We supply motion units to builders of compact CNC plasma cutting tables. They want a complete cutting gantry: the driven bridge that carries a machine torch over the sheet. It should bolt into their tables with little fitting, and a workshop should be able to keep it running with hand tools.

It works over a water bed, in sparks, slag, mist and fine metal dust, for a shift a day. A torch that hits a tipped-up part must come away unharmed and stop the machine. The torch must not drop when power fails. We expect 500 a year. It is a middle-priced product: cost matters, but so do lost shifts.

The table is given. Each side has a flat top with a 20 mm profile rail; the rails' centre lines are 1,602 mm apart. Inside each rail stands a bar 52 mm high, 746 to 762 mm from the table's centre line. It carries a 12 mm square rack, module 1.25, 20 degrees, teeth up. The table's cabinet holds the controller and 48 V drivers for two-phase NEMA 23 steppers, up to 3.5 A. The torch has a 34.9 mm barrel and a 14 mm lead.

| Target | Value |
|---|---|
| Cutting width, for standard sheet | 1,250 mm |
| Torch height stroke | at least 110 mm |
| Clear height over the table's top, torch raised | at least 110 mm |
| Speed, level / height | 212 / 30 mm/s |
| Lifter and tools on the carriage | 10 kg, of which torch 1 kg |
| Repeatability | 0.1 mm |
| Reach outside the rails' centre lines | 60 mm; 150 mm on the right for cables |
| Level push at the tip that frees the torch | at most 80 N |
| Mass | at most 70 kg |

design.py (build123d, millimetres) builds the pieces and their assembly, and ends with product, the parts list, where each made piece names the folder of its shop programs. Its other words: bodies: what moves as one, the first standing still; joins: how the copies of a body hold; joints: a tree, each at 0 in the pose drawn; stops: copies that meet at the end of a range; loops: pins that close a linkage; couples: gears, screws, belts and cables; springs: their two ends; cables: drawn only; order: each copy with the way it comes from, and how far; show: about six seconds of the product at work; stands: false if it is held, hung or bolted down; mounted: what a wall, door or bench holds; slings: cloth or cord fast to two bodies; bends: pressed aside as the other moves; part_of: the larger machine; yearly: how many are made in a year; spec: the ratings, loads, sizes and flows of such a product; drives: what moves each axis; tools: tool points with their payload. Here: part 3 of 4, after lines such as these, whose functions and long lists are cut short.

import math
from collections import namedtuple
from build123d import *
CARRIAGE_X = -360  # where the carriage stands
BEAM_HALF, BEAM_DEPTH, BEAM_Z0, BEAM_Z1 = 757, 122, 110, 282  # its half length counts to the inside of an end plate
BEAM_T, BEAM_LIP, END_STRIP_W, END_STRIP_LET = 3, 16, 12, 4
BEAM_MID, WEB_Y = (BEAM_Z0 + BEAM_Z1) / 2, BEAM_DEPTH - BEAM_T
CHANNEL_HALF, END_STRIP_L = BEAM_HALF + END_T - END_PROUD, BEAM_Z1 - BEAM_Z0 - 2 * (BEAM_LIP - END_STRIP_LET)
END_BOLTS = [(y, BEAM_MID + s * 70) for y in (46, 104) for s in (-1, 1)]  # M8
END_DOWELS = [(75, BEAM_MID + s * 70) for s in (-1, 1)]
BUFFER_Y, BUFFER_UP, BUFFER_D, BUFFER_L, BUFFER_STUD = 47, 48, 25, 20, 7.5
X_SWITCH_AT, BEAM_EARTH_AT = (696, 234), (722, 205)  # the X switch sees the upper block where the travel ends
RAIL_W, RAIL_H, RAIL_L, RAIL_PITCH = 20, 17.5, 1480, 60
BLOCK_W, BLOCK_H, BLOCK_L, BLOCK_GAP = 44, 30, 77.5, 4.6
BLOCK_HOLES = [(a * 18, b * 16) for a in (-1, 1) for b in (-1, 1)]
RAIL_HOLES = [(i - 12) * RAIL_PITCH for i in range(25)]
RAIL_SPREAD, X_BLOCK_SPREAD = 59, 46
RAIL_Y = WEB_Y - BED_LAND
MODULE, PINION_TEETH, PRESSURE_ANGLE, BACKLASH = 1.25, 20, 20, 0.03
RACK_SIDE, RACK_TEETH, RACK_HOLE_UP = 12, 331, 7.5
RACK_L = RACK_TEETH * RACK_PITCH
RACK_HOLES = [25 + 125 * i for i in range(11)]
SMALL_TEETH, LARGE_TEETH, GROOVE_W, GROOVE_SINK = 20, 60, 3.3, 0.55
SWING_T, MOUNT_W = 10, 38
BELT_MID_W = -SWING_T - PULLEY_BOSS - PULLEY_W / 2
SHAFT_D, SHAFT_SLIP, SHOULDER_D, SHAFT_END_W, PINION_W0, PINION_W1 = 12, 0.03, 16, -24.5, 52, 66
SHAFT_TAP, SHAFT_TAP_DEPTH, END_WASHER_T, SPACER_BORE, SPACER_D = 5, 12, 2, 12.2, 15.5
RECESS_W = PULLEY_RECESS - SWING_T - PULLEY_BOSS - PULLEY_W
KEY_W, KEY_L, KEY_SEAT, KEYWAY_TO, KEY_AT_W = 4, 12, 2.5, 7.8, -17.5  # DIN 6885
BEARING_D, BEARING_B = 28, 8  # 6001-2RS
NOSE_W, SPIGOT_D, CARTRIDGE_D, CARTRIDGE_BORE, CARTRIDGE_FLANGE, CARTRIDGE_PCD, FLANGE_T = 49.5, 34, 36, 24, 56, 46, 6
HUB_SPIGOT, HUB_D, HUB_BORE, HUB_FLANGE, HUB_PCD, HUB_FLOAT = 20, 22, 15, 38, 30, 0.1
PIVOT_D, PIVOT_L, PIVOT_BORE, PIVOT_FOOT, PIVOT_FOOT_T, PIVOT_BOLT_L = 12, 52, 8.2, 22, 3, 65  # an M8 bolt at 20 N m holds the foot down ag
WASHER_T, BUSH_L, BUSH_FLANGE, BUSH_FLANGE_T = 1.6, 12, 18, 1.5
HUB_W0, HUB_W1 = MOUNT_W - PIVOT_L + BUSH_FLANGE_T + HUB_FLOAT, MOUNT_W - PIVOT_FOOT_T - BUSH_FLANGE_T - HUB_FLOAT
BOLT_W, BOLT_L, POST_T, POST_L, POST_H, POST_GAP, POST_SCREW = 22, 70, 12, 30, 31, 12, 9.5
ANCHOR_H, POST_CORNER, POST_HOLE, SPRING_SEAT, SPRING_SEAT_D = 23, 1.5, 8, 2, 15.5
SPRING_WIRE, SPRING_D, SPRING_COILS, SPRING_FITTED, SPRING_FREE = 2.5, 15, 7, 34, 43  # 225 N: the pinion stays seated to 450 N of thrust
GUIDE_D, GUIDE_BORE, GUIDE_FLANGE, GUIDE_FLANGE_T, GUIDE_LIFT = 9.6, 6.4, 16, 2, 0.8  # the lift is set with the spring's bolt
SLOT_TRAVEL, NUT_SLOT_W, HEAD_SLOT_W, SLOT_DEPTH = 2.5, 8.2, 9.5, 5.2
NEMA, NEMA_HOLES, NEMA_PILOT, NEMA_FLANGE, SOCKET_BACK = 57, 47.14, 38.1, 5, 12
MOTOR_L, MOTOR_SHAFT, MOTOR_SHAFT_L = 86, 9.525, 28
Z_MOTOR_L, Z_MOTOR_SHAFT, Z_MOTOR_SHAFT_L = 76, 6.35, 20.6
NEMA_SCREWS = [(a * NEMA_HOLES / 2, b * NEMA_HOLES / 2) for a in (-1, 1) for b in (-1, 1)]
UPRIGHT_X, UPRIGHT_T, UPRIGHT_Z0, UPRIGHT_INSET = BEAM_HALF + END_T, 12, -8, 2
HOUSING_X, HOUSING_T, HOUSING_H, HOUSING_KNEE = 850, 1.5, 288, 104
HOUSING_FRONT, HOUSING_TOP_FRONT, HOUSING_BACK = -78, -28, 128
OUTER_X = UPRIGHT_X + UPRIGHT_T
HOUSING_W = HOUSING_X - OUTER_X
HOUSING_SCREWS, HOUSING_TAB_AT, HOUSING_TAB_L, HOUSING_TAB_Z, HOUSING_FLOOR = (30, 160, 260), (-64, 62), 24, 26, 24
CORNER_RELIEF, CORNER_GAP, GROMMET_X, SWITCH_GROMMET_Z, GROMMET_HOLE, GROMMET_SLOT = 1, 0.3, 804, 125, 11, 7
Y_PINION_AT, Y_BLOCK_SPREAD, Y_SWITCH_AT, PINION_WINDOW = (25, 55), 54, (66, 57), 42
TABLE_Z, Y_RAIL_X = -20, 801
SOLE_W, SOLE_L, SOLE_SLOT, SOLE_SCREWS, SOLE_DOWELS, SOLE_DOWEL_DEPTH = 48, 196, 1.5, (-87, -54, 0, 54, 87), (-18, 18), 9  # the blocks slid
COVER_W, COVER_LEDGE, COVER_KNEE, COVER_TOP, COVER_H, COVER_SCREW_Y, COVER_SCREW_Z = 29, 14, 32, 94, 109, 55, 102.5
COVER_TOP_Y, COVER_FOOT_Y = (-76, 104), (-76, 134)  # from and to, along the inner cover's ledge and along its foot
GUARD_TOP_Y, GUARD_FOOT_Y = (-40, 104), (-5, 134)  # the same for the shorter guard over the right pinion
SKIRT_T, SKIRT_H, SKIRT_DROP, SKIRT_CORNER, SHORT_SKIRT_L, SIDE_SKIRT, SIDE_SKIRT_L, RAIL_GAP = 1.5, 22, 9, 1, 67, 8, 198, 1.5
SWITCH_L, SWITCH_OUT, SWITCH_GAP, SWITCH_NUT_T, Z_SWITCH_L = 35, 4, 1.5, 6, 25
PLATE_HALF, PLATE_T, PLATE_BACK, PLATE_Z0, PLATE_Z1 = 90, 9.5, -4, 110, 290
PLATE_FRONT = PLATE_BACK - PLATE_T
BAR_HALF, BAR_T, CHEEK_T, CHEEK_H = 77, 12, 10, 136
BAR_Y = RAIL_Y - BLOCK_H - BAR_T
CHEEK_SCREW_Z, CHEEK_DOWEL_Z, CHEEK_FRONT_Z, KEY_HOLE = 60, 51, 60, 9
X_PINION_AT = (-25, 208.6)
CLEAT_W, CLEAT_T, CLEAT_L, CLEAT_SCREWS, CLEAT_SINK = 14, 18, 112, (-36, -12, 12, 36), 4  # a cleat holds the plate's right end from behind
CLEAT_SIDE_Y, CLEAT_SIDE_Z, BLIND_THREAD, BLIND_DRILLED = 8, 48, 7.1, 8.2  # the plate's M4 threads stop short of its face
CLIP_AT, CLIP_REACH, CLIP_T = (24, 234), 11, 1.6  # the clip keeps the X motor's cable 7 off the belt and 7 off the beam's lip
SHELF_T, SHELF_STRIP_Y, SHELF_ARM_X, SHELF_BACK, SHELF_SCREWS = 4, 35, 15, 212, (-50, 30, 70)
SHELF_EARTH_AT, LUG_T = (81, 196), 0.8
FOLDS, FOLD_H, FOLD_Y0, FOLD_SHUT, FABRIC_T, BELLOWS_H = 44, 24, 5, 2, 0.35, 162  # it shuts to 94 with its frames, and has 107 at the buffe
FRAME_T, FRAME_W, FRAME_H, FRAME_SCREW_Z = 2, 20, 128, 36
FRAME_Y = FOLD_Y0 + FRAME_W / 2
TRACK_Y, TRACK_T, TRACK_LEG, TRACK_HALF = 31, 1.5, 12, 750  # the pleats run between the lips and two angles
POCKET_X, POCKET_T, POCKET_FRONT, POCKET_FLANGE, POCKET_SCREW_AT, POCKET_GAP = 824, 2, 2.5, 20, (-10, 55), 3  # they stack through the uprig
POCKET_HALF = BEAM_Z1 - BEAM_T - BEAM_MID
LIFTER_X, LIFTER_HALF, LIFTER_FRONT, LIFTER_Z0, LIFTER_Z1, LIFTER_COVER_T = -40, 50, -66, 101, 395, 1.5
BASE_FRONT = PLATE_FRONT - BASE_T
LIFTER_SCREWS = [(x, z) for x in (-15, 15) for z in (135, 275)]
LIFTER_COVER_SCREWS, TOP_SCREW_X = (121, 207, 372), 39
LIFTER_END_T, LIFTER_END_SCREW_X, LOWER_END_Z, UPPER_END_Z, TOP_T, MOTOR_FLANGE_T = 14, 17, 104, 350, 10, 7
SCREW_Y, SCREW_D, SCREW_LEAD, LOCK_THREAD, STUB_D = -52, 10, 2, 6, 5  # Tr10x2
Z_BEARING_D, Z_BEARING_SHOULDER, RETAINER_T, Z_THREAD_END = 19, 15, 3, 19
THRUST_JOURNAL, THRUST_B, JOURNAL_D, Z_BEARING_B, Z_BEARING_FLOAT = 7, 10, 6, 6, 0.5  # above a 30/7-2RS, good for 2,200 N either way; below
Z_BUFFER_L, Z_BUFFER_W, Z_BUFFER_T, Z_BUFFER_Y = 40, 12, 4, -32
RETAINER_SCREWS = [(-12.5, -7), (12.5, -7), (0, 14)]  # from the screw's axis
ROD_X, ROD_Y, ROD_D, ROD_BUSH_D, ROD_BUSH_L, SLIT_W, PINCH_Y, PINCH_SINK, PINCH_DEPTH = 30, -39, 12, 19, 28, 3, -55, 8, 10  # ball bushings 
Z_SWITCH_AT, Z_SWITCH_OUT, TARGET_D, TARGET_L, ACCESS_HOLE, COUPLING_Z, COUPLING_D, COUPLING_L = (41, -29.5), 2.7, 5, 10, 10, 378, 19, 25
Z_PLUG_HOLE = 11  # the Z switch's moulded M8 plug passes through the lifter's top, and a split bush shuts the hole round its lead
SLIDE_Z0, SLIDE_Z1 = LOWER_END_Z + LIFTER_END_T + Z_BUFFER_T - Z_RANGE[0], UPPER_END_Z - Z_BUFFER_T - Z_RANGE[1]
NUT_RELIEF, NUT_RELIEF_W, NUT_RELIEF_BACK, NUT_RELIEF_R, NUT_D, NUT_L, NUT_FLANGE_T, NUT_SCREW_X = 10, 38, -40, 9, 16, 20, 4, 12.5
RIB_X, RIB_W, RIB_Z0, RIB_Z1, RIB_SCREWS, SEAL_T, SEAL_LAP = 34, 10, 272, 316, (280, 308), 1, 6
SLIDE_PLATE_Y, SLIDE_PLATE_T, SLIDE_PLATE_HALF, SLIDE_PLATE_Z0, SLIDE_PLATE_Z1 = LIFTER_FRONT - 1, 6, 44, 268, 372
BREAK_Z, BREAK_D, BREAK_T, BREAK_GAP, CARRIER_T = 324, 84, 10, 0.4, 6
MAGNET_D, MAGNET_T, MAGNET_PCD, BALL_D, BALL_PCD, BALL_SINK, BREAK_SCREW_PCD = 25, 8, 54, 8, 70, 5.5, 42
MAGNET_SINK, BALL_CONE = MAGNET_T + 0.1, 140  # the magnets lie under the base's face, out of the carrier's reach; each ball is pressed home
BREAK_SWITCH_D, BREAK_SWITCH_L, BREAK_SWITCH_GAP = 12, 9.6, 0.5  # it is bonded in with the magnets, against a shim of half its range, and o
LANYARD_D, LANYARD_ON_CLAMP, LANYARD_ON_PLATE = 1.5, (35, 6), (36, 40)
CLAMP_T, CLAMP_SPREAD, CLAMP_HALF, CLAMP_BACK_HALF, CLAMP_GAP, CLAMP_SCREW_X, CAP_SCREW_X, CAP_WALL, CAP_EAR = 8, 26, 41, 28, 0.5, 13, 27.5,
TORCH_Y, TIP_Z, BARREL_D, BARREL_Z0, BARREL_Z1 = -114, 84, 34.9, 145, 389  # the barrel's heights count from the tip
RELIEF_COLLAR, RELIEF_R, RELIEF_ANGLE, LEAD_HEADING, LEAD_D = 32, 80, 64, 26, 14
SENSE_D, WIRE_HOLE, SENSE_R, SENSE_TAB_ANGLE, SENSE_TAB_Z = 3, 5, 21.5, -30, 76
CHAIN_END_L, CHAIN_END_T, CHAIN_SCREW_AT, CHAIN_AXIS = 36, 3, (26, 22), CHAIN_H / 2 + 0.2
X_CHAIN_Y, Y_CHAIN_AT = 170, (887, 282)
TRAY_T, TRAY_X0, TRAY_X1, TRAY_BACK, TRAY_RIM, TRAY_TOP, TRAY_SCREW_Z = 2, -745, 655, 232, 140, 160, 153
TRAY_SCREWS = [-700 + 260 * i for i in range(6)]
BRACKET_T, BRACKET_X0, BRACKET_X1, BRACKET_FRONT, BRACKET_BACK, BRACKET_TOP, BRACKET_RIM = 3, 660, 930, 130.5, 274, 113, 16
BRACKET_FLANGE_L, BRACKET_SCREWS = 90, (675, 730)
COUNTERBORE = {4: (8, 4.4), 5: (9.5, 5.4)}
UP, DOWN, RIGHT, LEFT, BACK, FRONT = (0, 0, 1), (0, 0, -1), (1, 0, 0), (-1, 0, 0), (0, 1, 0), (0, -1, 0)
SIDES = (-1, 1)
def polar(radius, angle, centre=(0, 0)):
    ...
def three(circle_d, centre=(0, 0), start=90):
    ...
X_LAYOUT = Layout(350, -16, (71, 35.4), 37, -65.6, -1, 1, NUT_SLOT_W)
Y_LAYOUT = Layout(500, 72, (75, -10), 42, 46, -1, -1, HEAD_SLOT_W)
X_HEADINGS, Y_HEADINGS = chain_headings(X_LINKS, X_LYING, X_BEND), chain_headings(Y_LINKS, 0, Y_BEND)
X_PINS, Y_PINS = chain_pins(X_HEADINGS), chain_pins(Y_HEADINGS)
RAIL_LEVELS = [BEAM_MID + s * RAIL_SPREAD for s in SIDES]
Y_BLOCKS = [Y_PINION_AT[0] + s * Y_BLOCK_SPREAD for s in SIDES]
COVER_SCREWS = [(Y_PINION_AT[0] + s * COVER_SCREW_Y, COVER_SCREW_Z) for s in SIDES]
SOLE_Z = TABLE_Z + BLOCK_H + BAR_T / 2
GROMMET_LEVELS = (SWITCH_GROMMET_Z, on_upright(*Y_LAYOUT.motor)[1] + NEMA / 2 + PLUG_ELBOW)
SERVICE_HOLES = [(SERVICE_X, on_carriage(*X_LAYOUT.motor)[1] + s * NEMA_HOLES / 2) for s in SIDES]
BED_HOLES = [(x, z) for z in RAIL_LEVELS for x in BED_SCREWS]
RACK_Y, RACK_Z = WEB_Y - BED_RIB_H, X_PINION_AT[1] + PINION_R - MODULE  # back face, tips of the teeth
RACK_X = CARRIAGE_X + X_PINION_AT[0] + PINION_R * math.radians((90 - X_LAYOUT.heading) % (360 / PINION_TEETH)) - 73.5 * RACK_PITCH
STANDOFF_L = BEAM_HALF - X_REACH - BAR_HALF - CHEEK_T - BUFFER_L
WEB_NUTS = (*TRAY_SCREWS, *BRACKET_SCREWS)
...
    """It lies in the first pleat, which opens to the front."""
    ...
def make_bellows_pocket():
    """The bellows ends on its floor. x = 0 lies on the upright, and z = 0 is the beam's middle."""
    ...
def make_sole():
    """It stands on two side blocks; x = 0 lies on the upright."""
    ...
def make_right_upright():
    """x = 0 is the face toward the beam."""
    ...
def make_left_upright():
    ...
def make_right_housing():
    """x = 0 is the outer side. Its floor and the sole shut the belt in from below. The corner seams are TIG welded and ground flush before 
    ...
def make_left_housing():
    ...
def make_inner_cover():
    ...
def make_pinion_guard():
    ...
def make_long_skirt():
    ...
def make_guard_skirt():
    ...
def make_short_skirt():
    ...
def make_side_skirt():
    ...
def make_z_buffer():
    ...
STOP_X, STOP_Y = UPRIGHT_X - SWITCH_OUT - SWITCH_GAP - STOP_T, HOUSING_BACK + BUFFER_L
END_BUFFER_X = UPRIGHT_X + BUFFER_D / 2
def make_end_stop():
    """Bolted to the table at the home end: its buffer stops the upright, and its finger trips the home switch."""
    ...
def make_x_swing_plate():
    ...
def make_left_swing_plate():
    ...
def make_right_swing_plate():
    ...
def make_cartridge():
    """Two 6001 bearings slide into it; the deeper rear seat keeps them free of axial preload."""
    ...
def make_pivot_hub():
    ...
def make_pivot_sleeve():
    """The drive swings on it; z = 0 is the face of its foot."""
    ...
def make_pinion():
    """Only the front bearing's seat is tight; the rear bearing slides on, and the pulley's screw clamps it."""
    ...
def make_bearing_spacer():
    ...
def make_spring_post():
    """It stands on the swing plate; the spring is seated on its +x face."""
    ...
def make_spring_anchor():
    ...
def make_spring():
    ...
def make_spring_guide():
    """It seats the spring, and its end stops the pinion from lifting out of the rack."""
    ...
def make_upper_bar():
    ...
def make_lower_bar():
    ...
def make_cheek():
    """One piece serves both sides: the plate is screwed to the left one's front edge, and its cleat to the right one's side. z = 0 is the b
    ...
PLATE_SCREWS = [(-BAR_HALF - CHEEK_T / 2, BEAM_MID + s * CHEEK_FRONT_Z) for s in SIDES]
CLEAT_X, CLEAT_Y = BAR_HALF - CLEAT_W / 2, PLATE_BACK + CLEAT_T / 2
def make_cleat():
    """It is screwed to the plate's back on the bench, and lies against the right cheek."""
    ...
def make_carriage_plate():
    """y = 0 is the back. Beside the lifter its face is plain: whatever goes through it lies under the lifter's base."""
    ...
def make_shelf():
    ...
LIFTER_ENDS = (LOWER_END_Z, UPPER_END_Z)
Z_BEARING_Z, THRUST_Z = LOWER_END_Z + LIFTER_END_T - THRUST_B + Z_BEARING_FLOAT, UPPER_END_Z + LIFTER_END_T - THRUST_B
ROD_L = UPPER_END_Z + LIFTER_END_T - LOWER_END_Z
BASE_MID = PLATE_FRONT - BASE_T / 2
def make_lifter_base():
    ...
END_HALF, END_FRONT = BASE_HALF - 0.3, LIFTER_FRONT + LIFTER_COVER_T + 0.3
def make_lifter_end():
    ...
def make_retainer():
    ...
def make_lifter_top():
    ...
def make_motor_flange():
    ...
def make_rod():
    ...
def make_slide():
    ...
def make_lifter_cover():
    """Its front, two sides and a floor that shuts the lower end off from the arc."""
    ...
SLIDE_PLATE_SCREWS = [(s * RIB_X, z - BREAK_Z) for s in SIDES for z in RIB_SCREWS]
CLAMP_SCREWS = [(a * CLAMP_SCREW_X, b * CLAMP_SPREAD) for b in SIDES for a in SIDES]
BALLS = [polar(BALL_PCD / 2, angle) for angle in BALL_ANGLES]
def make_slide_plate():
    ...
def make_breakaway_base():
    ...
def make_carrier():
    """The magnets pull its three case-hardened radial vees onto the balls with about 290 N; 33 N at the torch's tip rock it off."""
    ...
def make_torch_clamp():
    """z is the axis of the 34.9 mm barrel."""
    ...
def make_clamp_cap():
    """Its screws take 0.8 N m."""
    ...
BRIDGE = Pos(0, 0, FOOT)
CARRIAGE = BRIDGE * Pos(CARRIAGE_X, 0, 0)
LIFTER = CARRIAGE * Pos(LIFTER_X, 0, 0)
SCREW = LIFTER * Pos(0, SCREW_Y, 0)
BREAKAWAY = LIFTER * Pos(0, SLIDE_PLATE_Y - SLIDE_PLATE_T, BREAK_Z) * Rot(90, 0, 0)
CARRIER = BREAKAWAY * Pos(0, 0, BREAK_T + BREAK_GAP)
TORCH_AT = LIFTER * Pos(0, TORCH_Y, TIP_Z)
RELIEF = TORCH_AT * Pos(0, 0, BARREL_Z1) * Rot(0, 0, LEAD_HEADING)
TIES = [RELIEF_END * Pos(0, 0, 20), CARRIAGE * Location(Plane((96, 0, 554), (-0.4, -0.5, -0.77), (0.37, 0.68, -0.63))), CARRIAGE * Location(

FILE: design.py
X_CHAIN_FROM = BRIDGE * Pos(X_CHAIN_END, X_CHAIN_Y, TRAY_FLOOR + CHAIN_AXIS) * Rot(0, 0, 180)
X_CHAIN_TO = CARRIAGE * Pos(SHELF_ARM_X, X_CHAIN_Y, X_CHAIN_Z) * Rot(0, 0, 180)
Y_CHAIN_FROM = BRIDGE * Pos(*Y_CHAIN_AT, Y_CHAIN_Z) * Rot(0, 0, 90)
X_LINK_PLACES = [X_CHAIN_FROM * Pos(x, 0, z) * Rot(0, -heading, 0) for (x, z), heading in zip(X_PINS, X_HEADINGS)]
Y_LINK_PLACES = [Y_CHAIN_FROM * Pos(x, 0, -z) * Rot(0, heading, 0) for (x, z), heading in zip(Y_PINS, Y_HEADINGS)]
Z_MOTOR = SCREW * Pos(0, 0, LIFTER_Z1 + TOP_T + MOTOR_FLANGE_T)


def spot(frame, x=0, y=0, z=0):
    return [round(v, 3) for v in (frame * Pos(x, y, z)).position]


def way(frame, direction):
    return [round(b - a, 4) for a, b in zip(frame.position, (frame * Pos(*direction)).position)]


class Drive(namedtuple("Drive", "name number on travel origin inward hand layout socket")):
    """One of the three belt drives. hand is -1 where the layout is seen mirrored from the pinion's side."""

    def at(self, a=0, v=0, w=0):
        return BRIDGE * Location(Plane(self.origin, Vector(UP).cross(Vector(self.inward)), self.inward)) * Pos(self.hand * a, v, w)

    def along_belt(self, a, v, w):
        return self.at(a, v, w) * Rot(0, 0, 90 - self.hand * (90 - self.layout.heading))

    def shaft(self, w=0):
        return self.along_belt(0, 0, w)

    def rotor(self, w=0):
        return self.along_belt(*self.layout.motor, w)

    def pivot(self, w=0):
        return self.at(*self.layout.pivot, w)

    def stator(self):
        return self.at(*self.layout.motor) * Rot(0, 0, self.socket)

    def block(self, a, w):
        """The post and the anchor turn their +x face to the spring."""
        return self.at(a, self.layout.bolt, w) * Rot(0, 0, 90 + 90 * self.hand * self.layout.push)

    def bolt(self, out=0):
        """On the bolt's axis, from the floor of the spring's seat toward the head."""
        return self.block(self.layout.post, BOLT_W) * facing((POST_T / 2 - SPRING_SEAT + out, 0, 0), RIGHT)

    def motor_screws(self, w):
        a, v = self.layout.motor
        return [self.along_belt(a + x, v + y, w) for x, y in NEMA_SCREWS]

    def own(self, piece, count=1):
        return [f"{piece}-{(self.number - 1) * count + i + 1}" for i in range(count)]


X_DRIVE = Drive("x", 1, "carriage", "x", (CARRIAGE_X + X_PINION_AT[0], BAR_Y - MOUNT_W, X_PINION_AT[1]), BACK, -1, X_LAYOUT, 0)
LEFT_DRIVE = Drive("left", 2, "bridge", "y", (-OUTER_X - MOUNT_W, *Y_PINION_AT), RIGHT, 1, Y_LAYOUT, 90)
RIGHT_DRIVE = Drive("right", 3, "bridge", "y", (OUTER_X + MOUNT_W, *Y_PINION_AT), LEFT, -1, Y_LAYOUT, 90)
DRIVES = (X_DRIVE, LEFT_DRIVE, RIGHT_DRIVE)
FLIP = Rot(180, 0, 0)
SINK = COUNTERBORE[5][1]
X_BLOCK_PLACES = [CARRIAGE * facing((s * X_BLOCK_SPREAD, RAIL_Y, z), FRONT) * Rot(0, 0, 90 - 90 * s) for z in RAIL_LEVELS for s in SIDES]
Y_BLOCK_PLACES = [BRIDGE * Location(Plane((s * Y_RAIL_X, y, TABLE_Z), nipple, UP)) for s in SIDES for y, nipple in zip(Y_BLOCKS, (FRONT, BACK))]
POCKETS = [BRIDGE * Pos(s * OUTER_X, 0, BEAM_MID) * Rot(0, 90 - 90 * s, 0) for s in SIDES]
BELLOWS_ENDS = [-POCKET_X, CARRIAGE_X - BAR_HALF - CHEEK_T, CARRIAGE_X + BAR_HALF + CHEEK_T, POCKET_X]
FRAMES = [BRIDGE * Pos(x, FRAME_Y, BEAM_MID) * Rot(0, 0, 180 * i) * Pos(FABRIC_T, 0, 0) for i, x in enumerate(BELLOWS_ENDS)]
MOTOR_PLUGS = [X_DRIVE.stator() * facing((NEMA / 2, 0, MOTOR_L - SOCKET_BACK), RIGHT), Z_MOTOR * facing((-NEMA / 2, 0, Z_MOTOR_L - SOCKET_BACK), LEFT)]
ANGLE_PLUGS = [d.stator() * Location(Plane((NEMA / 2, 0, MOTOR_L - SOCKET_BACK), DOWN, RIGHT)) for d in DRIVES[1:]]
CABLE_CLIP = CARRIAGE * facing((-BAR_HALF, *CLIP_AT), RIGHT)
X_SWITCH_Y = RAIL_Y - BLOCK_GAP + SWITCH_GAP
HOME_SWITCHES = [BRIDGE * facing((X_SWITCH_AT[0], X_SWITCH_Y, X_SWITCH_AT[1]), BACK), *[BRIDGE * facing((s * (UPRIGHT_X - SWITCH_OUT), *Y_SWITCH_AT), (s, 0, 0)) for s in SIDES]]
STOPS = [BRIDGE * Pos(0, 0, Y_SWITCH_AT[1]) * Rot(0, 90 - 90 * s, 0) for s in SIDES]
EARTH_POINTS = [BRIDGE * facing((BEAM_EARTH_AT[0], BEAM_DEPTH, BEAM_EARTH_AT[1]), BACK) * Rot(0, 0, 90), CARRIAGE * Pos(*SHELF_EARTH_AT, SHELF_TOP) * Rot(0, 0, 180)]
CHAIN_SCREWS = [*[BRIDGE * Pos(x, y, TRAY_FLOOR) for x, y in TRAY_CHAIN_SCREWS], *[BRIDGE * Pos(x, y, BRACKET_TOP) for x, y in BRACKET_CHAIN_SCREWS], *[CARRIAGE * Pos(x, y, SHELF_TOP) for x, y in SHELF_CHAIN_SCREWS]]
CLAMPS = [LIFTER * Pos(0, TORCH_Y, BREAK_Z + s * CLAMP_SPREAD) for s in SIDES]
WIRE_BUSHES = [place * Pos(*polar(SENSE_R, LEAD_HEADING), -CLAMP_T / 2) for place in CLAMPS]
LANYARD_EYES = [place * Pos(s * x, y, z) * Rot(0, 0, 90 - 90 * s) for s in SIDES for place, (x, y), z in ((CLAMPS[1], LANYARD_ON_CLAMP, CLAMP_T / 2), (BREAKAWAY, LANYARD_ON_PLATE, 0))]

# Where the leads of the switches are plugged in: X, the two sides, Z and the breakaway
COUPLERS = [BRIDGE * facing((725, 176, 165), RIGHT), BRIDGE * facing((TRAY_X0 + 10, TRAY_BACK - 8, TRAY_FLOOR + 9), RIGHT), BRIDGE * facing((GROMMET_X + 25, 150, SWITCH_GROMMET_Z), RIGHT),
            CARRIAGE * facing((33, -14, 392), DOWN), CARRIAGE * facing((-70, 12, SHELF_TOP + 6), RIGHT)]

if __name__ == "__main__":
    cap = {(size, length): make_cap_screw(size, length) for size, length in [(3, 8), (4, 10), (4, 12), (4, 16), (4, 20), (4, 30), (4, 40), (5, 12), (5, 16), (5, 20), (6, 20), (6, BOLT_L), (8, 20), (8, PIVOT_BOLT_L)]}
    button = {(size, length): make_button_screw(size, length) for size, length in [(4, 6), (4, 8), (4, 12), (4, 20), (5, 8), (5, 12), (5, 16)]}
    flat_screw, carrier_screw, frame_screw, set_screw = make_flat_screw(5, 16), make_flat_screw(4, 12), make_flat_screw(3, 8), make_set_screw()
    motor_nut, square_nut, lock_nut, thin_nut, switch_nut = make_nut(5, 8, 4.7), make_nut(5, 8, 4, corners=4), make_nut(5, 8, 4.7, 1.5), make_nut(6, 10, 3), make_nut(12, 18, SWITCH_NUT_T)
    end_dowel, small_dowel, end_washer, pivot_washer = make_dowel(6, 16), make_dowel(3, 12), make_washer(5.3, 15, END_WASHER_T), make_washer(8.4, 16, WASHER_T)
    inner_ring, outer_ring = make_washer(SHAFT_D, 17.1, BEARING_B), tube(17.7, BEARING_D, BEARING_B)
    end_plate, end_strip, track, pocket, sole = make_end_plate(), make_end_strip(), make_bellows_track(), make_bellows_pocket(), make_sole()
    rail, block, frame, buffer, standoff, blind_plug = make_rail(), make_block(), make_bellows_frame(), make_buffer(), make_standoff(), make_blind_plug()
    stator, rotor, plug, angle_plug, coupler = make_stator(MOTOR_L, MOTOR_SHAFT), make_rotor(MOTOR_L, MOTOR_SHAFT, MOTOR_SHAFT_L), make_plug(), make_angle_plug(), make_coupler()
    cartridge, hub, pinion, spacer, key, bush, sleeve = make_cartridge(), make_pivot_hub(), make_pinion(), make_bearing_spacer(), make_key(), make_pivot_bush(), make_pivot_sleeve()
    large_pulley, small_pulley, side_belt = make_large_pulley(), make_small_pulley(), make_belt(Y_LAYOUT.belt)
    post, anchor, spring, guide = make_spring_post(), make_spring_anchor(), make_spring(), make_spring_guide()
    side_skirt, short_skirt, clinch_nut, grommet, home_switch = make_side_skirt(), make_short_skirt(), make_clinch_nut(), make_grommet(), make_switch(12, SWITCH_L)
    end_stop, cheek, lifter_end, rod, rod_bush = make_end_stop(), make_cheek(), make_lifter_end(), make_rod(), tube(ROD_D + 0.02, ROD_BUSH_D + 0.03, ROD_BUSH_L)
    z_buffer, slot_seal, eye = make_z_buffer(), make_slot_seal(), make_lanyard_eye()
    magnet, ball, clamp, clamp_cap, lug = make_magnet(), make_ball(), make_torch_clamp(), make_clamp_cap(), make_earth_lug()
    link, peg_end, tie, wire_bush = make_chain_link(), make_chain_end(False), make_cable_tie(), tube(SENSE_D + 0.2, WIRE_HOLE + 0.04, CLAMP_T)
    skirt_x, skirt_z = UPRIGHT_X - COVER_W + HOUSING_T, SKIRT_H / 2 - SKIRT_DROP
    assembly = Compound(children=[
        BRIDGE * Pos(BELLOWS_ENDS[0], 0, BEAM_MID) * make_bellows(BELLOWS_ENDS[1] - BELLOWS_ENDS[0]),  # Left bellows-1
        BRIDGE * Pos(BELLOWS_ENDS[2], 0, BEAM_MID) * make_bellows(BELLOWS_ENDS[3] - BELLOWS_ENDS[2]),  # Right bellows-1
        *[place * link for place in X_LINK_PLACES + Y_LINK_PLACES],  # Chain link
        *[place * peg_end for place in (X_CHAIN_FROM, Y_CHAIN_FROM)],  # Chain peg end
        X_CHAIN_TO * make_chain_end(True),  # Chain eye end-1
        *[place * tie for place in TIES],  # Cable tie
        *[place * coupler for place in COUPLERS],  # Coupler
        BRIDGE * make_beam(),  # Beam-1
        *[BRIDGE * Pos(s * BEAM_HALF, 0, BEAM_MID) * Rot(0, 90 - 90 * s, 0) * Pos(0, 0, -BEAM_MID) * end_plate for s in SIDES],  # End plate
        *[BRIDGE * facing((s * (CHANNEL_HALF - END_STRIP_W / 2), 0, BEAM_MID), BACK) * end_strip for s in SIDES],  # End strip
        *[BRIDGE * Pos(0, TRACK_Y, BEAM_MID + s * POCKET_HALF) * Rot(0, 90 + 90 * s, 0) * track for s in SIDES],  # Bellows track
        BRIDGE * make_rail_bed(),  # Rail bed-1
        *[BRIDGE * facing((x, BEAM_DEPTH, z), BACK) * button[5, 12] for x, z in BED_HOLES],  # Bed screw
        *[BRIDGE * facing((x, WEB_Y, z), BACK) * blind_plug for x, z in SERVICE_HOLES],  # Blind plug
        BRIDGE * Pos(RACK_X, RACK_Y, RACK_Z) * make_rack(),  # Rack-1
        *[BRIDGE * facing((RACK_X + x, RACK_Y - RACK_SIDE, RACK_Z + RACK_HOLE_UP), FRONT) * button[4, 20] for x in RACK_HOLES],  # Rack screw
        *[BRIDGE * facing((0, RAIL_Y, z), FRONT) * rail for z in RAIL_LEVELS],  # Rail
        *[BRIDGE * facing((x, RAIL_Y - 9, z), FRONT) * cap[5, 20] for z in RAIL_LEVELS for x in RAIL_HOLES],  # Rail screw
        *[place * block for place in X_BLOCK_PLACES + Y_BLOCK_PLACES],  # Block
        *[place * Pos(x, y, BLOCK_H + BAR_T - SINK) * cap[5, 12] for place in X_BLOCK_PLACES + Y_BLOCK_PLACES for x, y in BLOCK_HOLES],  # Block screw
        *[BRIDGE * facing((s * BEAM_HALF, BUFFER_Y, BEAM_MID + BUFFER_UP), (-s, 0, 0)) * standoff for s in SIDES],  # Standoff
        *[BRIDGE * facing((s * (BEAM_HALF - STANDOFF_L), BUFFER_Y, BEAM_MID + BUFFER_UP), (-s, 0, 0)) * buffer for s in SIDES],  # Buffer
        *[place * pocket for place in POCKETS],  # Bellows pocket
        *[place * facing((POCKET_T, POCKET_SCREW_AT[0], s * POCKET_SCREW_AT[1]), RIGHT) * button[4, 8] for place in POCKETS for s in SIDES],  # Pocket screw
        *[place * frame for place in FRAMES],  # Bellows frame
        *[place * facing((FRAME_T, 0, s * FRAME_SCREW_Z), RIGHT) * frame_screw for place in FRAMES for s in SIDES],  # Frame screw
        *[place * home_switch for place in HOME_SWITCHES],  # Home switch
        *[BRIDGE * facing(p, out) * switch_nut for p, out in [((X_SWITCH_AT[0], BEAM_DEPTH, X_SWITCH_AT[1]), BACK), *[((s * OUTER_X, *Y_SWITCH_AT), (s, 0, 0)) for s in SIDES]]],  # Switch nut
        BRIDGE * make_tray(),  # Tray-1
        BRIDGE * make_chain_bracket(),  # Chain bracket-1
        *[BRIDGE * facing((x, BEAM_DEPTH + t, TRAY_SCREW_Z), BACK) * button[5, 8] for row, t in ((TRAY_SCREWS, TRAY_T), (BRACKET_SCREWS, BRACKET_T)) for x in row],  # Tray screw
        *[place * Pos(0, 0, CHAIN_END_T) * button[5, 16] for place in CHAIN_SCREWS],  # Chain screw
        *[place * Pos(0, 0, -t) * FLIP * lock_nut for place, t in zip(CHAIN_SCREWS, (TRAY_T, TRAY_T, BRACKET_T, BRACKET_T, SHELF_T, SHELF_T))],  # Chain nut
        BRIDGE * Pos(-UPRIGHT_X, 0, 0) * make_left_upright(),  # Left upright-1
        BRIDGE * Pos(UPRIGHT_X, 0, 0) * make_right_upright(),  # Right upright-1
        *[BRIDGE * facing((s * BEAM_HALF, *p), (s, 0, 0)) * end_dowel for s in SIDES for p in END_DOWELS],  # End dowel
        *[BRIDGE * facing((s * OUTER_X, *p), (s, 0, 0)) * cap[8, 20] for s in SIDES for p in END_BOLTS],  # End bolt
        *[BRIDGE * Pos(s * OUTER_X, Y_PINION_AT[0], SOLE_Z) * Rot(0, 0, 90 - 90 * s) * sole for s in SIDES],  # Sole
        *[BRIDGE * facing((s * (OUTER_X - 8), Y_PINION_AT[0] + y, SOLE_Z), (s, 0, 0)) * end_dowel for s in SIDES for y in SOLE_DOWELS],  # Sole dowel
        *[BRIDGE * facing((s * (UPRIGHT_X + SINK), Y_PINION_AT[0] + y, SOLE_Z), (-s, 0, 0)) * cap[5, 20] for s in SIDES for y in SOLE_SCREWS],  # Sole screw
        BRIDGE * Pos(-HOUSING_X, 0, 0) * make_left_housing(),  # Left housing-1
        BRIDGE * Pos(HOUSING_X, 0, 0) * make_right_housing(),  # Right housing-1
        *[BRIDGE * facing((s * (OUTER_X + HOUSING_T), *HOUSING_TAB_AT), (s, 0, 0)) * clinch_nut for s in SIDES],  # Clinch nut
        *[BRIDGE * facing((x, WEB_Y, TRAY_SCREW_Z), FRONT) * clinch_nut for x in WEB_NUTS],  # Tray nut
        *[BRIDGE * facing((s * UPRIGHT_X, *HOUSING_TAB_AT), (-s, 0, 0)) * button[5, 16] for s in SIDES],  # Tab screw
        *[BRIDGE * facing((s * (UPRIGHT_X + UPRIGHT_T / 2), HOUSING_BACK, z), BACK) * button[5, 12] for s in SIDES for z in HOUSING_SCREWS],  # Housing screw
        *[BRIDGE * facing((s * GROMMET_X, HOUSING_BACK - HOUSING_T, z), BACK) * grommet for s in SIDES for z in GROMMET_LEVELS],  # Grommet
        BRIDGE * Pos(-UPRIGHT_X, 0, 0) * make_inner_cover(),  # Inner cover-1
        BRIDGE * Pos(UPRIGHT_X, 0, 0) * make_pinion_guard(),  # Pinion guard-1
        *[BRIDGE * facing((s * (UPRIGHT_X - HOUSING_T), *p), (-s, 0, 0)) * button[4, 8] for s in SIDES for p in COVER_SCREWS],  # Inner cover screw
        BRIDGE * Pos(-skirt_x, sum(COVER_FOOT_Y) / 2, skirt_z) * Rot(0, -90, 0) * make_long_skirt(),  # Long skirt-1
        BRIDGE * Pos(skirt_x, sum(GUARD_FOOT_Y) / 2, skirt_z) * Rot(0, 90, 0) * make_guard_skirt(),  # Guard skirt-1
        *[BRIDGE * Pos(s * (HOUSING_X - 2 * HOUSING_T - SIDE_SKIRT / 2), Y_PINION_AT[0], -SIDE_SKIRT) * side_skirt for s in SIDES],  # Side skirt
        *[BRIDGE * Location(Plane((s * (OUTER_X + HOUSING_W / 2), HOUSING_FRONT + HOUSING_T + SKIRT_T * (s < 0), skirt_z), UP, (0, s, 0))) * short_skirt for s in SIDES],  # Short skirt
        *[place * end_stop for place in STOPS],  # End stop
        *[place * facing((END_BUFFER_X, STOP_Y, 0), FRONT) * buffer for place in STOPS],  # End buffer
        *[place * lug for place in EARTH_POINTS],  # Earth lug
        *[place * Pos(0, 0, LUG_T) * button[5, 12] for place in EARTH_POINTS],  # Earth screw
        *[place * Pos(0, 0, -t) * FLIP * lock_nut for place, t in zip(EARTH_POINTS, (BEAM_T, SHELF_T))],  # Earth nut
        X_DRIVE.at() * make_x_swing_plate(),  # X swing plate-1
        LEFT_DRIVE.at() * make_left_swing_plate(),  # Left swing plate-1
        RIGHT_DRIVE.at() * make_right_swing_plate(),  # Right swing plate-1
        *[d.at() * cartridge for d in DRIVES],  # Cartridge
        *[d.pivot() * hub for d in DRIVES],  # Pivot hub
        *[d.at(*p, FLANGE_T) * cap[4, 16] for d in DRIVES for p in (*three(CARTRIDGE_PCD), *three(HUB_PCD, d.layout.pivot))],  # Flange screw
        *[place * bush for d in DRIVES for place in (d.pivot(HUB_W0) * FLIP, d.pivot(HUB_W1))],  # Pivot bush
        *[d.pivot(MOUNT_W) * FLIP * sleeve for d in DRIVES],  # Pivot sleeve
        *[d.pivot(MOUNT_W - PIVOT_L) * FLIP * pivot_washer for d in DRIVES],  # Pivot washer
        *[d.pivot(MOUNT_W - PIVOT_L - WASHER_T) * FLIP * cap[8, PIVOT_BOLT_L] for d in DRIVES],  # Pivot bolt
        *[d.at(w=w) * outer_ring for d in DRIVES for w in (NOSE_W - BEARING_B, -SWING_T)],  # Outer ring
        *[d.at(w=w) * inner_ring for d in DRIVES for w in (NOSE_W - BEARING_B, -SWING_T)],  # Inner ring
        *[d.at(w=BEARING_B - SWING_T) * spacer for d in DRIVES],  # Bearing spacer
        *[d.shaft() * pinion for d in DRIVES],  # Pinion
        *[d.shaft(KEY_AT_W) * Pos(SHAFT_D / 2 - KEY_SEAT, 0, 0) * key for d in DRIVES],  # Key
        *[d.shaft(-SWING_T) * large_pulley for d in DRIVES],  # Large pulley
        *[d.shaft(RECESS_W) * FLIP * end_washer for d in DRIVES],  # Pulley washer
        *[d.shaft(RECESS_W - END_WASHER_T) * FLIP * button[5, 12] for d in DRIVES],  # Pulley screw
        *[d.stator() * stator for d in DRIVES],  # Stator
        *[d.rotor() * rotor for d in DRIVES],  # Rotor
        *[place * cap[5, 16] for place in (*X_DRIVE.motor_screws(NEMA_FLANGE), *[at * FLIP for d in DRIVES[1:] for at in d.motor_screws(SLOT_DEPTH - SWING_T)])],  # Motor screw
        *[place * FLIP * motor_nut for place in X_DRIVE.motor_screws(SLOT_DEPTH - SWING_T)],  # Motor nut
        *[d.at(*d.layout.motor) * Pos(x, y, NEMA_FLANGE) * square_nut for d in DRIVES[1:] for x, y in NEMA_SCREWS],  # Square nut
        *[d.rotor(BELT_MID_W) * small_pulley for d in DRIVES],  # Small pulley
        *[d.rotor(BELT_MID_W + 13.5) * place * set_screw for d in DRIVES for place in (facing((MOTOR_SHAFT / 2 + 4.5, 0, 0), RIGHT), facing((0, MOTOR_SHAFT / 2 + 5, 0), BACK))],  # Pulley set screw
        X_DRIVE.shaft(BELT_MID_W) * make_belt(X_LAYOUT.belt),  # X belt-1
        *[d.shaft(BELT_MID_W) * side_belt for d in DRIVES[1:]],  # Side belt
        *[d.block(d.layout.post, 0) * post for d in DRIVES],  # Spring post
        *[d.block(d.layout.post, POST_H) * Pos(0, s * POST_SCREW, 0) * cap[4, 40] for d in DRIVES for s in SIDES],  # Post screw
        *[d.block(d.layout.anchor, MOUNT_W) * FLIP * anchor for d in DRIVES],  # Spring anchor
        *[d.block(d.layout.anchor, MOUNT_W - ANCHOR_H) * FLIP * Pos(0, s * POST_SCREW, 0) * cap[4, 30] for d in DRIVES for s in SIDES],  # Anchor screw
        *[d.bolt() * spring for d in DRIVES],  # Spring
        *[d.bolt(SPRING_FITTED) * guide for d in DRIVES],  # Spring guide
        *[d.bolt(SPRING_FITTED + GUIDE_FLANGE_T) * cap[6, BOLT_L] for d in DRIVES],  # Spring bolt
        *[d.bolt(SPRING_SEAT - POST_T - POST_GAP) * thin_nut for d in DRIVES],  # Spring nut
        *[place * plug for place in MOTOR_PLUGS],  # Motor plug
        *[place * angle_plug for place in ANGLE_PLUGS],  # Angle plug
        CARRIAGE * Pos(0, BAR_Y, RAIL_LEVELS[0]) * make_lower_bar(),  # Lower bar-1
        CARRIAGE * Pos(0, BAR_Y, RAIL_LEVELS[1]) * make_upper_bar(),  # Upper bar-1
        *[CARRIAGE * Pos(x, 0, BEAM_MID) * cheek for x in (-BAR_HALF - CHEEK_T, BAR_HALF)],  # Cheek
        *[CARRIAGE * facing((s * (BAR_HALF - 5.5), BAR_Y + BAR_T / 2, BEAM_MID + z * CHEEK_DOWEL_Z), (s, 0, 0)) * small_dowel for s in SIDES for z in SIDES],  # Cheek dowel
        *[CARRIAGE * facing((s * (BAR_HALF + CHEEK_T), BAR_Y + BAR_T / 2, BEAM_MID + z * CHEEK_SCREW_Z), (s, 0, 0)) * cap[6, 20] for s in SIDES for z in SIDES],  # Cheek screw
        CABLE_CLIP * make_cable_clip(),  # Cable clip-1
        CABLE_CLIP * Pos(0, 0, CLIP_T) * button[4, 8],  # Clip screw-1
        CARRIAGE * Pos(0, PLATE_BACK, 0) * make_carriage_plate(),  # Carriage plate-1
        *[CARRIAGE * facing((x, PLATE_FRONT + SINK, z), FRONT) * cap[5, 16] for x, z in PLATE_SCREWS],  # Plate screw
        CARRIAGE * Pos(CLEAT_X, CLEAT_Y, BEAM_MID) * make_cleat(),  # Cleat-1
        *[CARRIAGE * facing((CLEAT_X, PLATE_BACK + CLEAT_T - CLEAT_SINK, BEAM_MID + z), BACK) * cap[4, 20] for z in CLEAT_SCREWS],  # Cleat screw
        *[CARRIAGE * facing((BAR_HALF + CHEEK_T - SINK, CLEAT_SIDE_Y, BEAM_MID + s * CLEAT_SIDE_Z), RIGHT) * cap[5, 16] for s in SIDES],  # Cleat side screw
        CARRIAGE * Pos(0, 0, PLATE_Z1) * make_shelf(),  # Shelf-1
        *[CARRIAGE * Pos(x, PLATE_BACK - PLATE_T / 2, SHELF_TOP) * button[4, 12] for x in SHELF_SCREWS],  # Shelf screw
        LIFTER * make_lifter_base(),  # Lifter base-1
        *[LIFTER * facing((x, BASE_FRONT + SINK, z), FRONT) * cap[5, 12] for x, z in LIFTER_SCREWS],  # Lifter screw
        *[LIFTER * Pos(0, 0, z) * lifter_end for z in LIFTER_ENDS],  # Lifter end
        *[LIFTER * Pos(0, Z_BUFFER_Y, z) * Rot(0, 0, 90) * z_buffer for z in (LOWER_END_Z + LIFTER_END_T, UPPER_END_Z - Z_BUFFER_T)],  # Z buffer
        *[LIFTER * facing((0, BASE_FRONT - 5.5, z + LIFTER_END_T / 2), BACK) * small_dowel for z in LIFTER_ENDS],  # Lifter dowel
        *[LIFTER * facing((s * LIFTER_END_SCREW_X, PLATE_FRONT - SINK, z + LIFTER_END_T / 2), BACK) * cap[5, 16] for z in LIFTER_ENDS for s in SIDES],  # Lifter end screw
        *[LIFTER * Pos(s * ROD_X, ROD_Y, LOWER_END_Z) * rod for s in SIDES],  # Rod
        *[LIFTER * facing((s * (END_HALF - PINCH_SINK), PINCH_Y, z + LIFTER_END_T / 2), (s, 0, 0)) * cap[4, 20] for z in LIFTER_ENDS for s in SIDES],  # Pinch screw
        SCREW * Pos(0, 0, Z_BEARING_Z) * tube(10.8, Z_BEARING_D, Z_BEARING_B),  # Z outer ring-1
        SCREW * Pos(0, 0, Z_BEARING_Z) * make_washer(JOURNAL_D, 10.2, Z_BEARING_B),  # Z inner ring-1
        SCREW * Pos(0, 0, THRUST_Z) * tube(12.2, Z_BEARING_D, THRUST_B),  # Thrust outer ring-1
        SCREW * Pos(0, 0, THRUST_Z) * make_washer(THRUST_JOURNAL, 11.6, THRUST_B),  # Thrust inner ring-1
        SCREW * Pos(0, 0, THRUST_Z + THRUST_B) * make_retainer(),  # Retainer-1
        *[SCREW * Pos(x, y, THRUST_Z + THRUST_B + RETAINER_T) * cap[3, 8] for x, y in RETAINER_SCREWS],  # Retainer screw
        SCREW * Pos(0, 0, THRUST_Z) * Rot(0, 0, -90) * make_lead_screw(),  # Lead screw-1
        SCREW * Pos(0, 0, THRUST_Z + THRUST_B) * make_nut(6, 10, 5.2, 1.8),  # Bearing nut-1
        SCREW * Pos(0, 0, COUPLING_Z) * Rot(0, 0, -90) * make_coupling(),  # Coupling-1
        *[SCREW * facing((0, -d / 2 - 4.5, COUPLING_Z + z), FRONT) * set_screw for d, z in ((STUB_D, 4), (Z_MOTOR_SHAFT, COUPLING_L - 4))],  # Coupling screw
        LIFTER * Pos(*Z_SWITCH_AT, UPPER_END_Z - Z_SWITCH_OUT) * make_switch(5, Z_SWITCH_L),  # Z switch-1
        LIFTER * Pos(*Z_SWITCH_AT, UPPER_END_Z + LIFTER_END_T) * make_nut(5, 8, 2.5),  # Z switch nut-1
        LIFTER * Pos(0, 0, LIFTER_Z1) * make_lifter_top(),  # Lifter top-1
        LIFTER * Pos(*Z_SWITCH_AT, LIFTER_Z1) * tube(SENSE_D + 0.2, Z_PLUG_HOLE + 0.04, TOP_T),  # Split bush-1
        *[LIFTER * Pos(s * TOP_SCREW_X, BASE_MID, LIFTER_Z1 + TOP_T) * cap[5, 20] for s in SIDES],  # Top screw
        Z_MOTOR * Pos(0, 0, -MOTOR_FLANGE_T) * make_motor_flange(),  # Motor flange-1
        Z_MOTOR * Rot(0, 0, 180) * make_stator(Z_MOTOR_L, Z_MOTOR_SHAFT),  # Z stator-1
        Z_MOTOR * Rot(0, 0, -90) * make_rotor(Z_MOTOR_L, Z_MOTOR_SHAFT, Z_MOTOR_SHAFT_L),  # Z rotor-1
        *[Z_MOTOR * Pos(x, y, NEMA_FLANGE) * cap[5, 20] for x, y in NEMA_SCREWS],  # Z motor screw
        LIFTER * make_lifter_cover(),  # Lifter cover-1

        *[LIFTER * facing((s * RIB_X, LIFTER_FRONT + LIFTER_COVER_T, 0), FRONT) * slot_seal for s in SIDES],  # Slot seal
        *[LIFTER * facing((s * LIFTER_HALF, BASE_MID, z), (s, 0, 0)) * button[4, 8] for s in SIDES for z in LIFTER_COVER_SCREWS],  # Lifter cover screw
        LIFTER * make_slide(),  # Slide-1
        LIFTER * Pos(*Z_SWITCH_AT, SLIDE_Z1 - TARGET_L) * make_dowel(TARGET_D, TARGET_L),  # Switch target-1
        *[LIFTER * Pos(s * ROD_X, ROD_Y, z) * rod_bush for z in (SLIDE_Z0 + 1, SLIDE_Z1 - 1 - ROD_BUSH_L) for s in SIDES],  # Rod bush
        SCREW * Pos(0, 0, SLIDE_Z0 + NUT_RELIEF) * make_lead_nut(),  # Lead nut-1
        *[SCREW * Pos(s * NUT_SCREW_X, 0, SLIDE_Z0 + NUT_RELIEF - NUT_FLANGE_T) * FLIP * cap[4, 12] for s in SIDES],  # Lead nut screw
        BREAKAWAY * Pos(0, 0, -SLIDE_PLATE_T) * make_slide_plate(),  # Slide plate-1
        *[BREAKAWAY * Pos(x, y, 0) * flat_screw for x, y in SLIDE_PLATE_SCREWS],  # Slide plate screw
        BREAKAWAY * make_breakaway_base(),  # Breakaway base-1
        *[BREAKAWAY * Pos(*p, BREAK_T - COUNTERBORE[4][1]) * cap[4, 10] for p in three(BREAK_SCREW_PCD)],  # Breakaway screw
        *[BREAKAWAY * Pos(*p, BREAK_T - MAGNET_SINK) * magnet for p in three(MAGNET_PCD, start=30)],  # Magnet
        *[BREAKAWAY * Pos(*p, BREAK_T - BALL_SINK + BALL_D / 2) * ball for p in BALLS],  # Ball
        BREAKAWAY * Pos(0, 0, BREAK_T + BREAK_GAP - BREAK_SWITCH_GAP) * FLIP * make_switch(BREAK_SWITCH_D, BREAK_SWITCH_L),  # Breakaway switch-1
        CARRIER * make_carrier(),  # Carrier-1
        *[CARRIER * Pos(x, y, 0) * FLIP * carrier_screw for x, y in CLAMP_SCREWS],  # Carrier screw
        *[place * clamp for place in CLAMPS],  # Torch clamp
        *[place * wire_bush for place in WIRE_BUSHES],  # Wire bush
        *[place * eye for place in LANYARD_EYES],  # Lanyard eye
        *[place * Pos(0, 0, LUG_T) * button[4, 6] for place in LANYARD_EYES],  # Lanyard screw
        *[place * clamp_cap for place in CLAMPS],  # Clamp cap
        *[place * facing((s * CAP_SCREW_X, -CLAMP_GAP - CAP_EAR, 0), FRONT) * cap[4, 16] for place in CLAMPS for s in SIDES],  # Cap screw
        TORCH_AT * make_torch_part("barrel"),  # Torch barrel-1
        TORCH_AT * make_torch_part("body"),  # Torch body-1
        RELIEF * make_strain_relief(),  # Strain relief-1
        TORCH_AT * make_torch_part("electrode"),  # Electrode-1
        TORCH_AT * make_torch_part("swirl ring"),  # Swirl ring-1
        TORCH_AT * make_torch_part("nozzle"),  # Nozzle-1
        TORCH_AT * make_torch_part("cap"),  # Retaining cap-1
        TORCH_AT * make_torch_part("shield"),  # Shield-1
    ])


# ---------------------------------------------------------------- product
RED, BLACK, ANODISED, BRIGHT = "#dc1a32 paint", "#222326 paint", "#26272b anodised aluminium", "aluminium"
STEEL, STRONG_STEEL, SHEET, ALLOY, SHEET_ALLOY = "mild steel S235", "structural steel S355", "steel DC01", "aluminium 6061-T6", "aluminium 5052-H32"


def copies(piece, last, first=1):
    return [f"{piece}-{i}" for i in range(first, last + 1)]


def made(name, material, finish, **more):
    return {name: {"folder": name.lower().replace(" ", "_"), "material": material, "finish": finish, **more}}


def bought(name, what, finish=None, **more):
    return {name: {"bought": what, **({"finish": finish} if finish else {}), **more}}


def thread(male, d, pitch, start, end):
    return {"male": male, "d": d, "pitch": pitch, "from": list(start), "to": list(end)}


def axial(male, d, pitch, z0, z1):
    return thread(male, d, pitch, (0, 0, z0), (0, 0, z1))


def socket(length):
    return [thread(False, 12, 1, (NEMA / 2, 0, length - SOCKET_BACK), (NEMA / 2 - 8, 0, length - SOCKET_BACK))]


TRAVEL_MOTOR = "NEMA 23 stepper motor 2.8 N m, 3.5 A, 48 V, shaft 9.525"
LIFT_MOTOR = "NEMA 23 stepper motor 1.9 N m, 2.8 A, 48 V, shaft 6.35"
LEAD_SCREW = "lead screw Tr10x2 with bronze flange nut, ends machined"
THRUST_BEARING = "double-row angular contact ball bearing 30/7-2RS, 7 x 19 x 10"
BELLOWS = f"flat bellows {BELLOWS_H} x {FOLD_H}, {FOLDS} folds that shut to {FOLD_SHUT} mm each, spark-resistant coated fabric"  # one part number on both sides
DARK, RUBBER = "blackened steel", ("rubber CR", "black rubber")
SCREWS = {
    "ISO4762 M3x8": ["Retainer screw"], "ISO4762 M4x10": ["Breakaway screw"], "ISO4762 M4x12": ["Lead nut screw"], "ISO4762 M4x16": ["Flange screw", "Cap screw"],
    "ISO4762 M4x20": ["Pinch screw", "Cleat screw"], "ISO4762 M4x30": ["Anchor screw"], "ISO4762 M4x40": ["Post screw"], "ISO4762 M5x12": ["Block screw", "Lifter screw"],
    "ISO4762 M5x16": ["Motor screw", "Plate screw", "Cleat side screw", "Lifter end screw"], "ISO4762 M5x20": ["Rail screw", "Sole screw", "Top screw", "Z motor screw"],
    "ISO4762 M6x20": ["Cheek screw"], f"ISO4762 M6x{BOLT_L}": ["Spring bolt"], "ISO4762 M8x20": ["End bolt"], f"ISO4762 M8x{PIVOT_BOLT_L}": ["Pivot bolt"],
    "ISO7380 M4x8": ["Inner cover screw", "Pocket screw", "Clip screw"], "ISO7380 M4x12": ["Shelf screw"], "ISO7380 M4x20": ["Rack screw"], "ISO7380 M5x8": ["Tray screw"],
    "ISO7380 M5x12": ["Bed screw", "Housing screw", "Pulley screw", "Earth screw"], "ISO7380 M5x16": ["Chain screw", "Tab screw"],
    "ISO10642 M3x8": ["Frame screw"], "ISO10642 M4x12": ["Carrier screw"], "ISO10642 M5x16": ["Slide plate screw"], "ISO4026 M4x5": ["Pulley set screw", "Coupling screw"]}  # set screws with thread locker
STANDARD = {
    "ISO7380 M4x6": ["Lanyard screw"], "ISO7380 M4x8": ["Lifter cover screw"], "ISO4032 M5": ["Motor nut"], "ISO7040 M5": ["Chain nut", "Earth nut"], "ISO7040 M6": ["Bearing nut"], "ISO4035 M6": ["Spring nut"], "ISO4035 M12x1": ["Switch nut"],
    "ISO4035 M5x0.5": ["Z switch nut"], "ISO7089 M8": ["Pivot washer"], "ISO2338 6x16": ["End dowel", "Sole dowel"], "ISO2338 5x10": ["Switch target"], "ISO2338 3x12": ["Cheek dowel", "Lifter dowel"], "CLINCH M5": ["Clinch nut", "Tray nut"],
    "BEARING 6001": ["Outer ring", "Inner ring"], "BEARING 626": ["Z outer ring", "Z inner ring"], f"MAGNET {MAGNET_D}x{MAGNET_T}": ["Magnet"], "BALL 8": ["Ball"]}
pieces = {
    **made("Beam", STEEL, RED), **made("End plate", STEEL, RED), **made("End strip", STEEL, RED), **made("Bellows track", SHEET, RED), **made("Rail bed", ALLOY, BRIGHT),
    **made("Tray", SHEET_ALLOY, BLACK), **made("Chain bracket", STRONG_STEEL, BLACK), **made("Bellows frame", SHEET, BLACK), **made("Bellows pocket", SHEET, BLACK), **made("Sole", ALLOY, ANODISED),
    **made("Left upright", ALLOY, ANODISED), **made("Right upright", ALLOY, ANODISED), **made("Left housing", SHEET, RED), **made("Right housing", SHEET, RED),
    **made("Inner cover", SHEET, RED), **made("Pinion guard", SHEET, RED), **made("End stop", STEEL, BLACK),
    **made("Long skirt", *RUBBER), **made("Guard skirt", *RUBBER), **made("Short skirt", *RUBBER), **made("Side skirt", *RUBBER), **made("Z buffer", *RUBBER),
    **made("X swing plate", ALLOY, BRIGHT), **made("Left swing plate", ALLOY, BRIGHT), **made("Right swing plate", ALLOY, BRIGHT),
    **made("Cartridge", ALLOY, BRIGHT), **made("Pivot hub", ALLOY, BRIGHT), **made("Pivot sleeve", "steel C45", "steel"), **made("Bearing spacer", ALLOY, BRIGHT), **made("Pinion", "alloy steel 42CrMo4", "steel"),
    **made("Spring post", ALLOY, BRIGHT), **made("Spring anchor", ALLOY, BRIGHT, threads=[thread(False, 6, 1, *[(s * POST_T / 2, 0, MOUNT_W - BOLT_W) for s in SIDES])]),
    **made("Spring", "stainless steel 304", "stainless steel"),
    **made("Spring guide", "brass C360", "brass"), **made("Lower bar", ALLOY, ANODISED), **made("Upper bar", ALLOY, ANODISED), **made("Cheek", ALLOY, ANODISED), **made("Cleat", ALLOY, BRIGHT),
    **made("Carriage plate", ALLOY, "#3c3e44 anodised aluminium"), **made("Shelf", STRONG_STEEL, BLACK), **made("Lifter base", ALLOY, ANODISED), **made("Lifter end", ALLOY, ANODISED),
    **made("Retainer", STEEL, "zinc steel"), **made("Lifter top", ALLOY, ANODISED), **made("Motor flange", ALLOY, BRIGHT), **made("Lifter cover", SHEET_ALLOY, BLACK),
    **made("Slide", ALLOY, ANODISED), **made("Slide plate", ALLOY, ANODISED), **made("Breakaway base", ALLOY, BRIGHT), **made("Carrier", "case-hardening steel 16MnCr5", "zinc steel"),
    **made("Torch clamp", ALLOY, BRIGHT), **made("Clamp cap", "aluminium 7075-T6", ANODISED),
    **{name: {"bought": what, "finish": DARK} for what, names in SCREWS.items() for name in names},
    **{name: {"bought": what} for what, names in STANDARD.items() for name in names},
    **bought("Left bellows", BELLOWS + ", drawn folded", "#1b1b1d fabric", material="fabric", grams=250), **bought("Right bellows", BELLOWS + ", drawn open", "#1b1b1d fabric", material="fabric", grams=250),
    **{name: {"bought": "drag chain 35 x 80, pitch 46, with end brackets and tie combs", "finish": "#232325 plastic", "material": "PA6-GF30"} for name in ("Chain link", "Chain peg end", "Chain eye end")},
    **bought("Cable tie", "cable tie 4.8 x 120", "black plastic", material="PA6"), **bought("Wire bush", "rubber cable bush 3.2 x 5 x 8", "black rubber", material="rubber CR"),
    **bought("Split bush", f"rubber cable bush 3.2 x {Z_PLUG_HOLE} x {TOP_T}, slit along one side", "black rubber", material="rubber CR"),
    **bought("Coupler", "M8 plug and socket, 3 poles, keyed, moulded on their leads", "#3a3b3e plastic", material="PA6", grams=14),
    **bought("Cable clip", "P-clip for a 6 mm cable, M4", "black plastic", material="PA6"), **bought("Blind plug", "blanking grommet 8", "black rubber", material="rubber CR"),
    **bought("Slot seal", "twin-lip slot seal 24 x 1, self-adhesive, cut to length", "black rubber", material="rubber CR"),
    **bought("Lanyard eye", "swaged eye M4 of a wire rope lanyard 1.5 x 70", "stainless steel", material="stainless steel 304"),
    **bought("Square nut", "square nut DIN 557 M5", "zinc steel", material=STEEL, threads=[axial(False, 5, 0.8, 0, 4)]),
    **bought("Standoff", f"hexagon standoff M6 x {STANDOFF_L:.0f}, male and female", "zinc steel", material=STEEL, threads=[axial(True, 6, 1, 0, -BUFFER_STUD), axial(False, 6, 1, STANDOFF_L, STANDOFF_L / 2)]),
    **bought("Thrust outer ring", THRUST_BEARING, "steel", material="bearing steel 100Cr6"), **bought("Thrust inner ring", THRUST_BEARING, "steel", material="bearing steel 100Cr6"),
    **bought("Rail", f"profile rail HGR20 x {RAIL_L}", "steel", material="bearing steel 100Cr6", grams=3270),
    **bought("Block", "linear ball bearing block HGH20CA, sealed", DARK, material="bearing steel 100Cr6", grams=300, threads=[thread(False, 5, 0.8, (x, y, BLOCK_H), (x, y, BLOCK_H - 6)) for x, y in BLOCK_HOLES]),
    **{name: {"bought": f"rubber buffer {BUFFER_D} x {BUFFER_L}, 70 Shore A, M6 stud cut to length", "finish": "black rubber", "material": "rubber NR", "threads": [axial(True, 6, 1, 0, -BUFFER_STUD)]}
       for name in ("Buffer", "End buffer")},
    **bought("Earth lug", "crimp ring terminal M5 for 4 mm2", "tin", material="copper"),
    **bought("Home switch", "inductive proximity switch M12x1, flush, range 4 mm, 24 V 10 mA, normally closed", "nickel", material="brass", grams=25, threads=[axial(True, 12, 1, 0, SWITCH_L)]),
    **bought("Z switch", "inductive proximity switch M5x0.5, range 2.5 mm, 24 V 10 mA, normally closed", "stainless steel", material="stainless steel 303", threads=[axial(True, 5, 0.5, 0, Z_SWITCH_L)]),
    **bought("Breakaway switch", "flat inductive proximity switch 12 mm, range 1 mm, immune to magnetic fields, 24 V 10 mA, open without its target", "black plastic", material="PBT-GF30", grams=5),
    **bought("Grommet", "split cable grommet 11 x 6.4", "black rubber", material="rubber CR"),
    **bought("Pivot bush", "sintered bronze flanged bush ISO 2795, 12 x 15 x 12", "bronze", material="phosphor bronze"),
    **bought("Rod bush", "linear ball bushing KH1228-PP, 12 x 19 x 28, sealed at both ends", "steel", material="bearing steel 100Cr6", grams=19),
    **bought("Key", "parallel key DIN 6885 A, 4 x 4 x 12", "steel", material="steel C45"), **bought("Pulley washer", "heavy washer DIN 7349, 5.3 x 15 x 2", "zinc steel", material=STEEL),
    **bought("Stator", TRAVEL_MOTOR, "#202022 paint", material="steel", grams=1000, threads=socket(MOTOR_L)), **bought("Rotor", TRAVEL_MOTOR, "steel", material="steel", grams=300),
    **bought("Z stator", LIFT_MOTOR, "#2c2c2d paint", material="steel", grams=820, threads=socket(Z_MOTOR_L)), **bought("Z rotor", LIFT_MOTOR, "steel", material="steel", grams=230),
    **bought("Motor plug", "M12 plug, 4 poles, 4 A, keyed", "black plastic", material="PA6", grams=15, threads=[axial(True, 12, 1, 0, -7)]),
    **bought("Angle plug", "M12 angled plug, 4 poles, 4 A, keyed, with a turning nut", "black plastic", material="PA6", grams=18, threads=[axial(True, 12, 1, 0, -7)]),
    **bought("Small pulley", "timing pulley HTD 20-5M-15, flanged, bore 9.525", BRIGHT, material=ALLOY, threads=[thread(False, 4, 0.7, (10.5, 0, 13.5), (4.3, 0, 13.5)), thread(False, 4, 0.7, (0, 10.5, 13.5), (0, 4.3, 13.5))]),
    **bought("Large pulley", f"timing pulley HTD {LARGE_TEETH}-5M-15, finish-bored 12 H7 with keyway DIN 6885 and a recess for its washer", BRIGHT, material=ALLOY),
    **bought("Rack", f"gear rack module {MODULE}, 20 degrees, {RACK_SIDE} x {RACK_SIDE} x {RACK_L:.0f}, with mounting holes", "steel", material="steel C45"),
    **bought("X belt", f"timing belt HTD {X_LAYOUT.belt}-5M-15, glass cord", "black rubber", material="rubber CR"),
    **bought("Side belt", f"timing belt HTD {Y_LAYOUT.belt}-5M-15, glass cord", "black rubber", material="rubber CR"),
    **bought("Rod", f"hardened and ground shaft 12 h6 x {ROD_L}", "chrome", material="hardened shaft steel"),
    **bought("Lead screw", LEAD_SCREW, "steel", material="steel C45", threads=[axial(True, LOCK_THREAD, 1, THRUST_B - 0.5, Z_THREAD_END)]), **bought("Lead nut", LEAD_SCREW, "bronze", material="phosphor bronze"),
    **bought("Coupling", "helical beam coupling 19 x 25, bores 5 and 6.35", BRIGHT, material="aluminium 7075-T6", threads=[thread(False, 4, 0.7, (COUPLING_D / 2, 0, z), (2, 0, z)) for z in (4, COUPLING_L - 4)]),
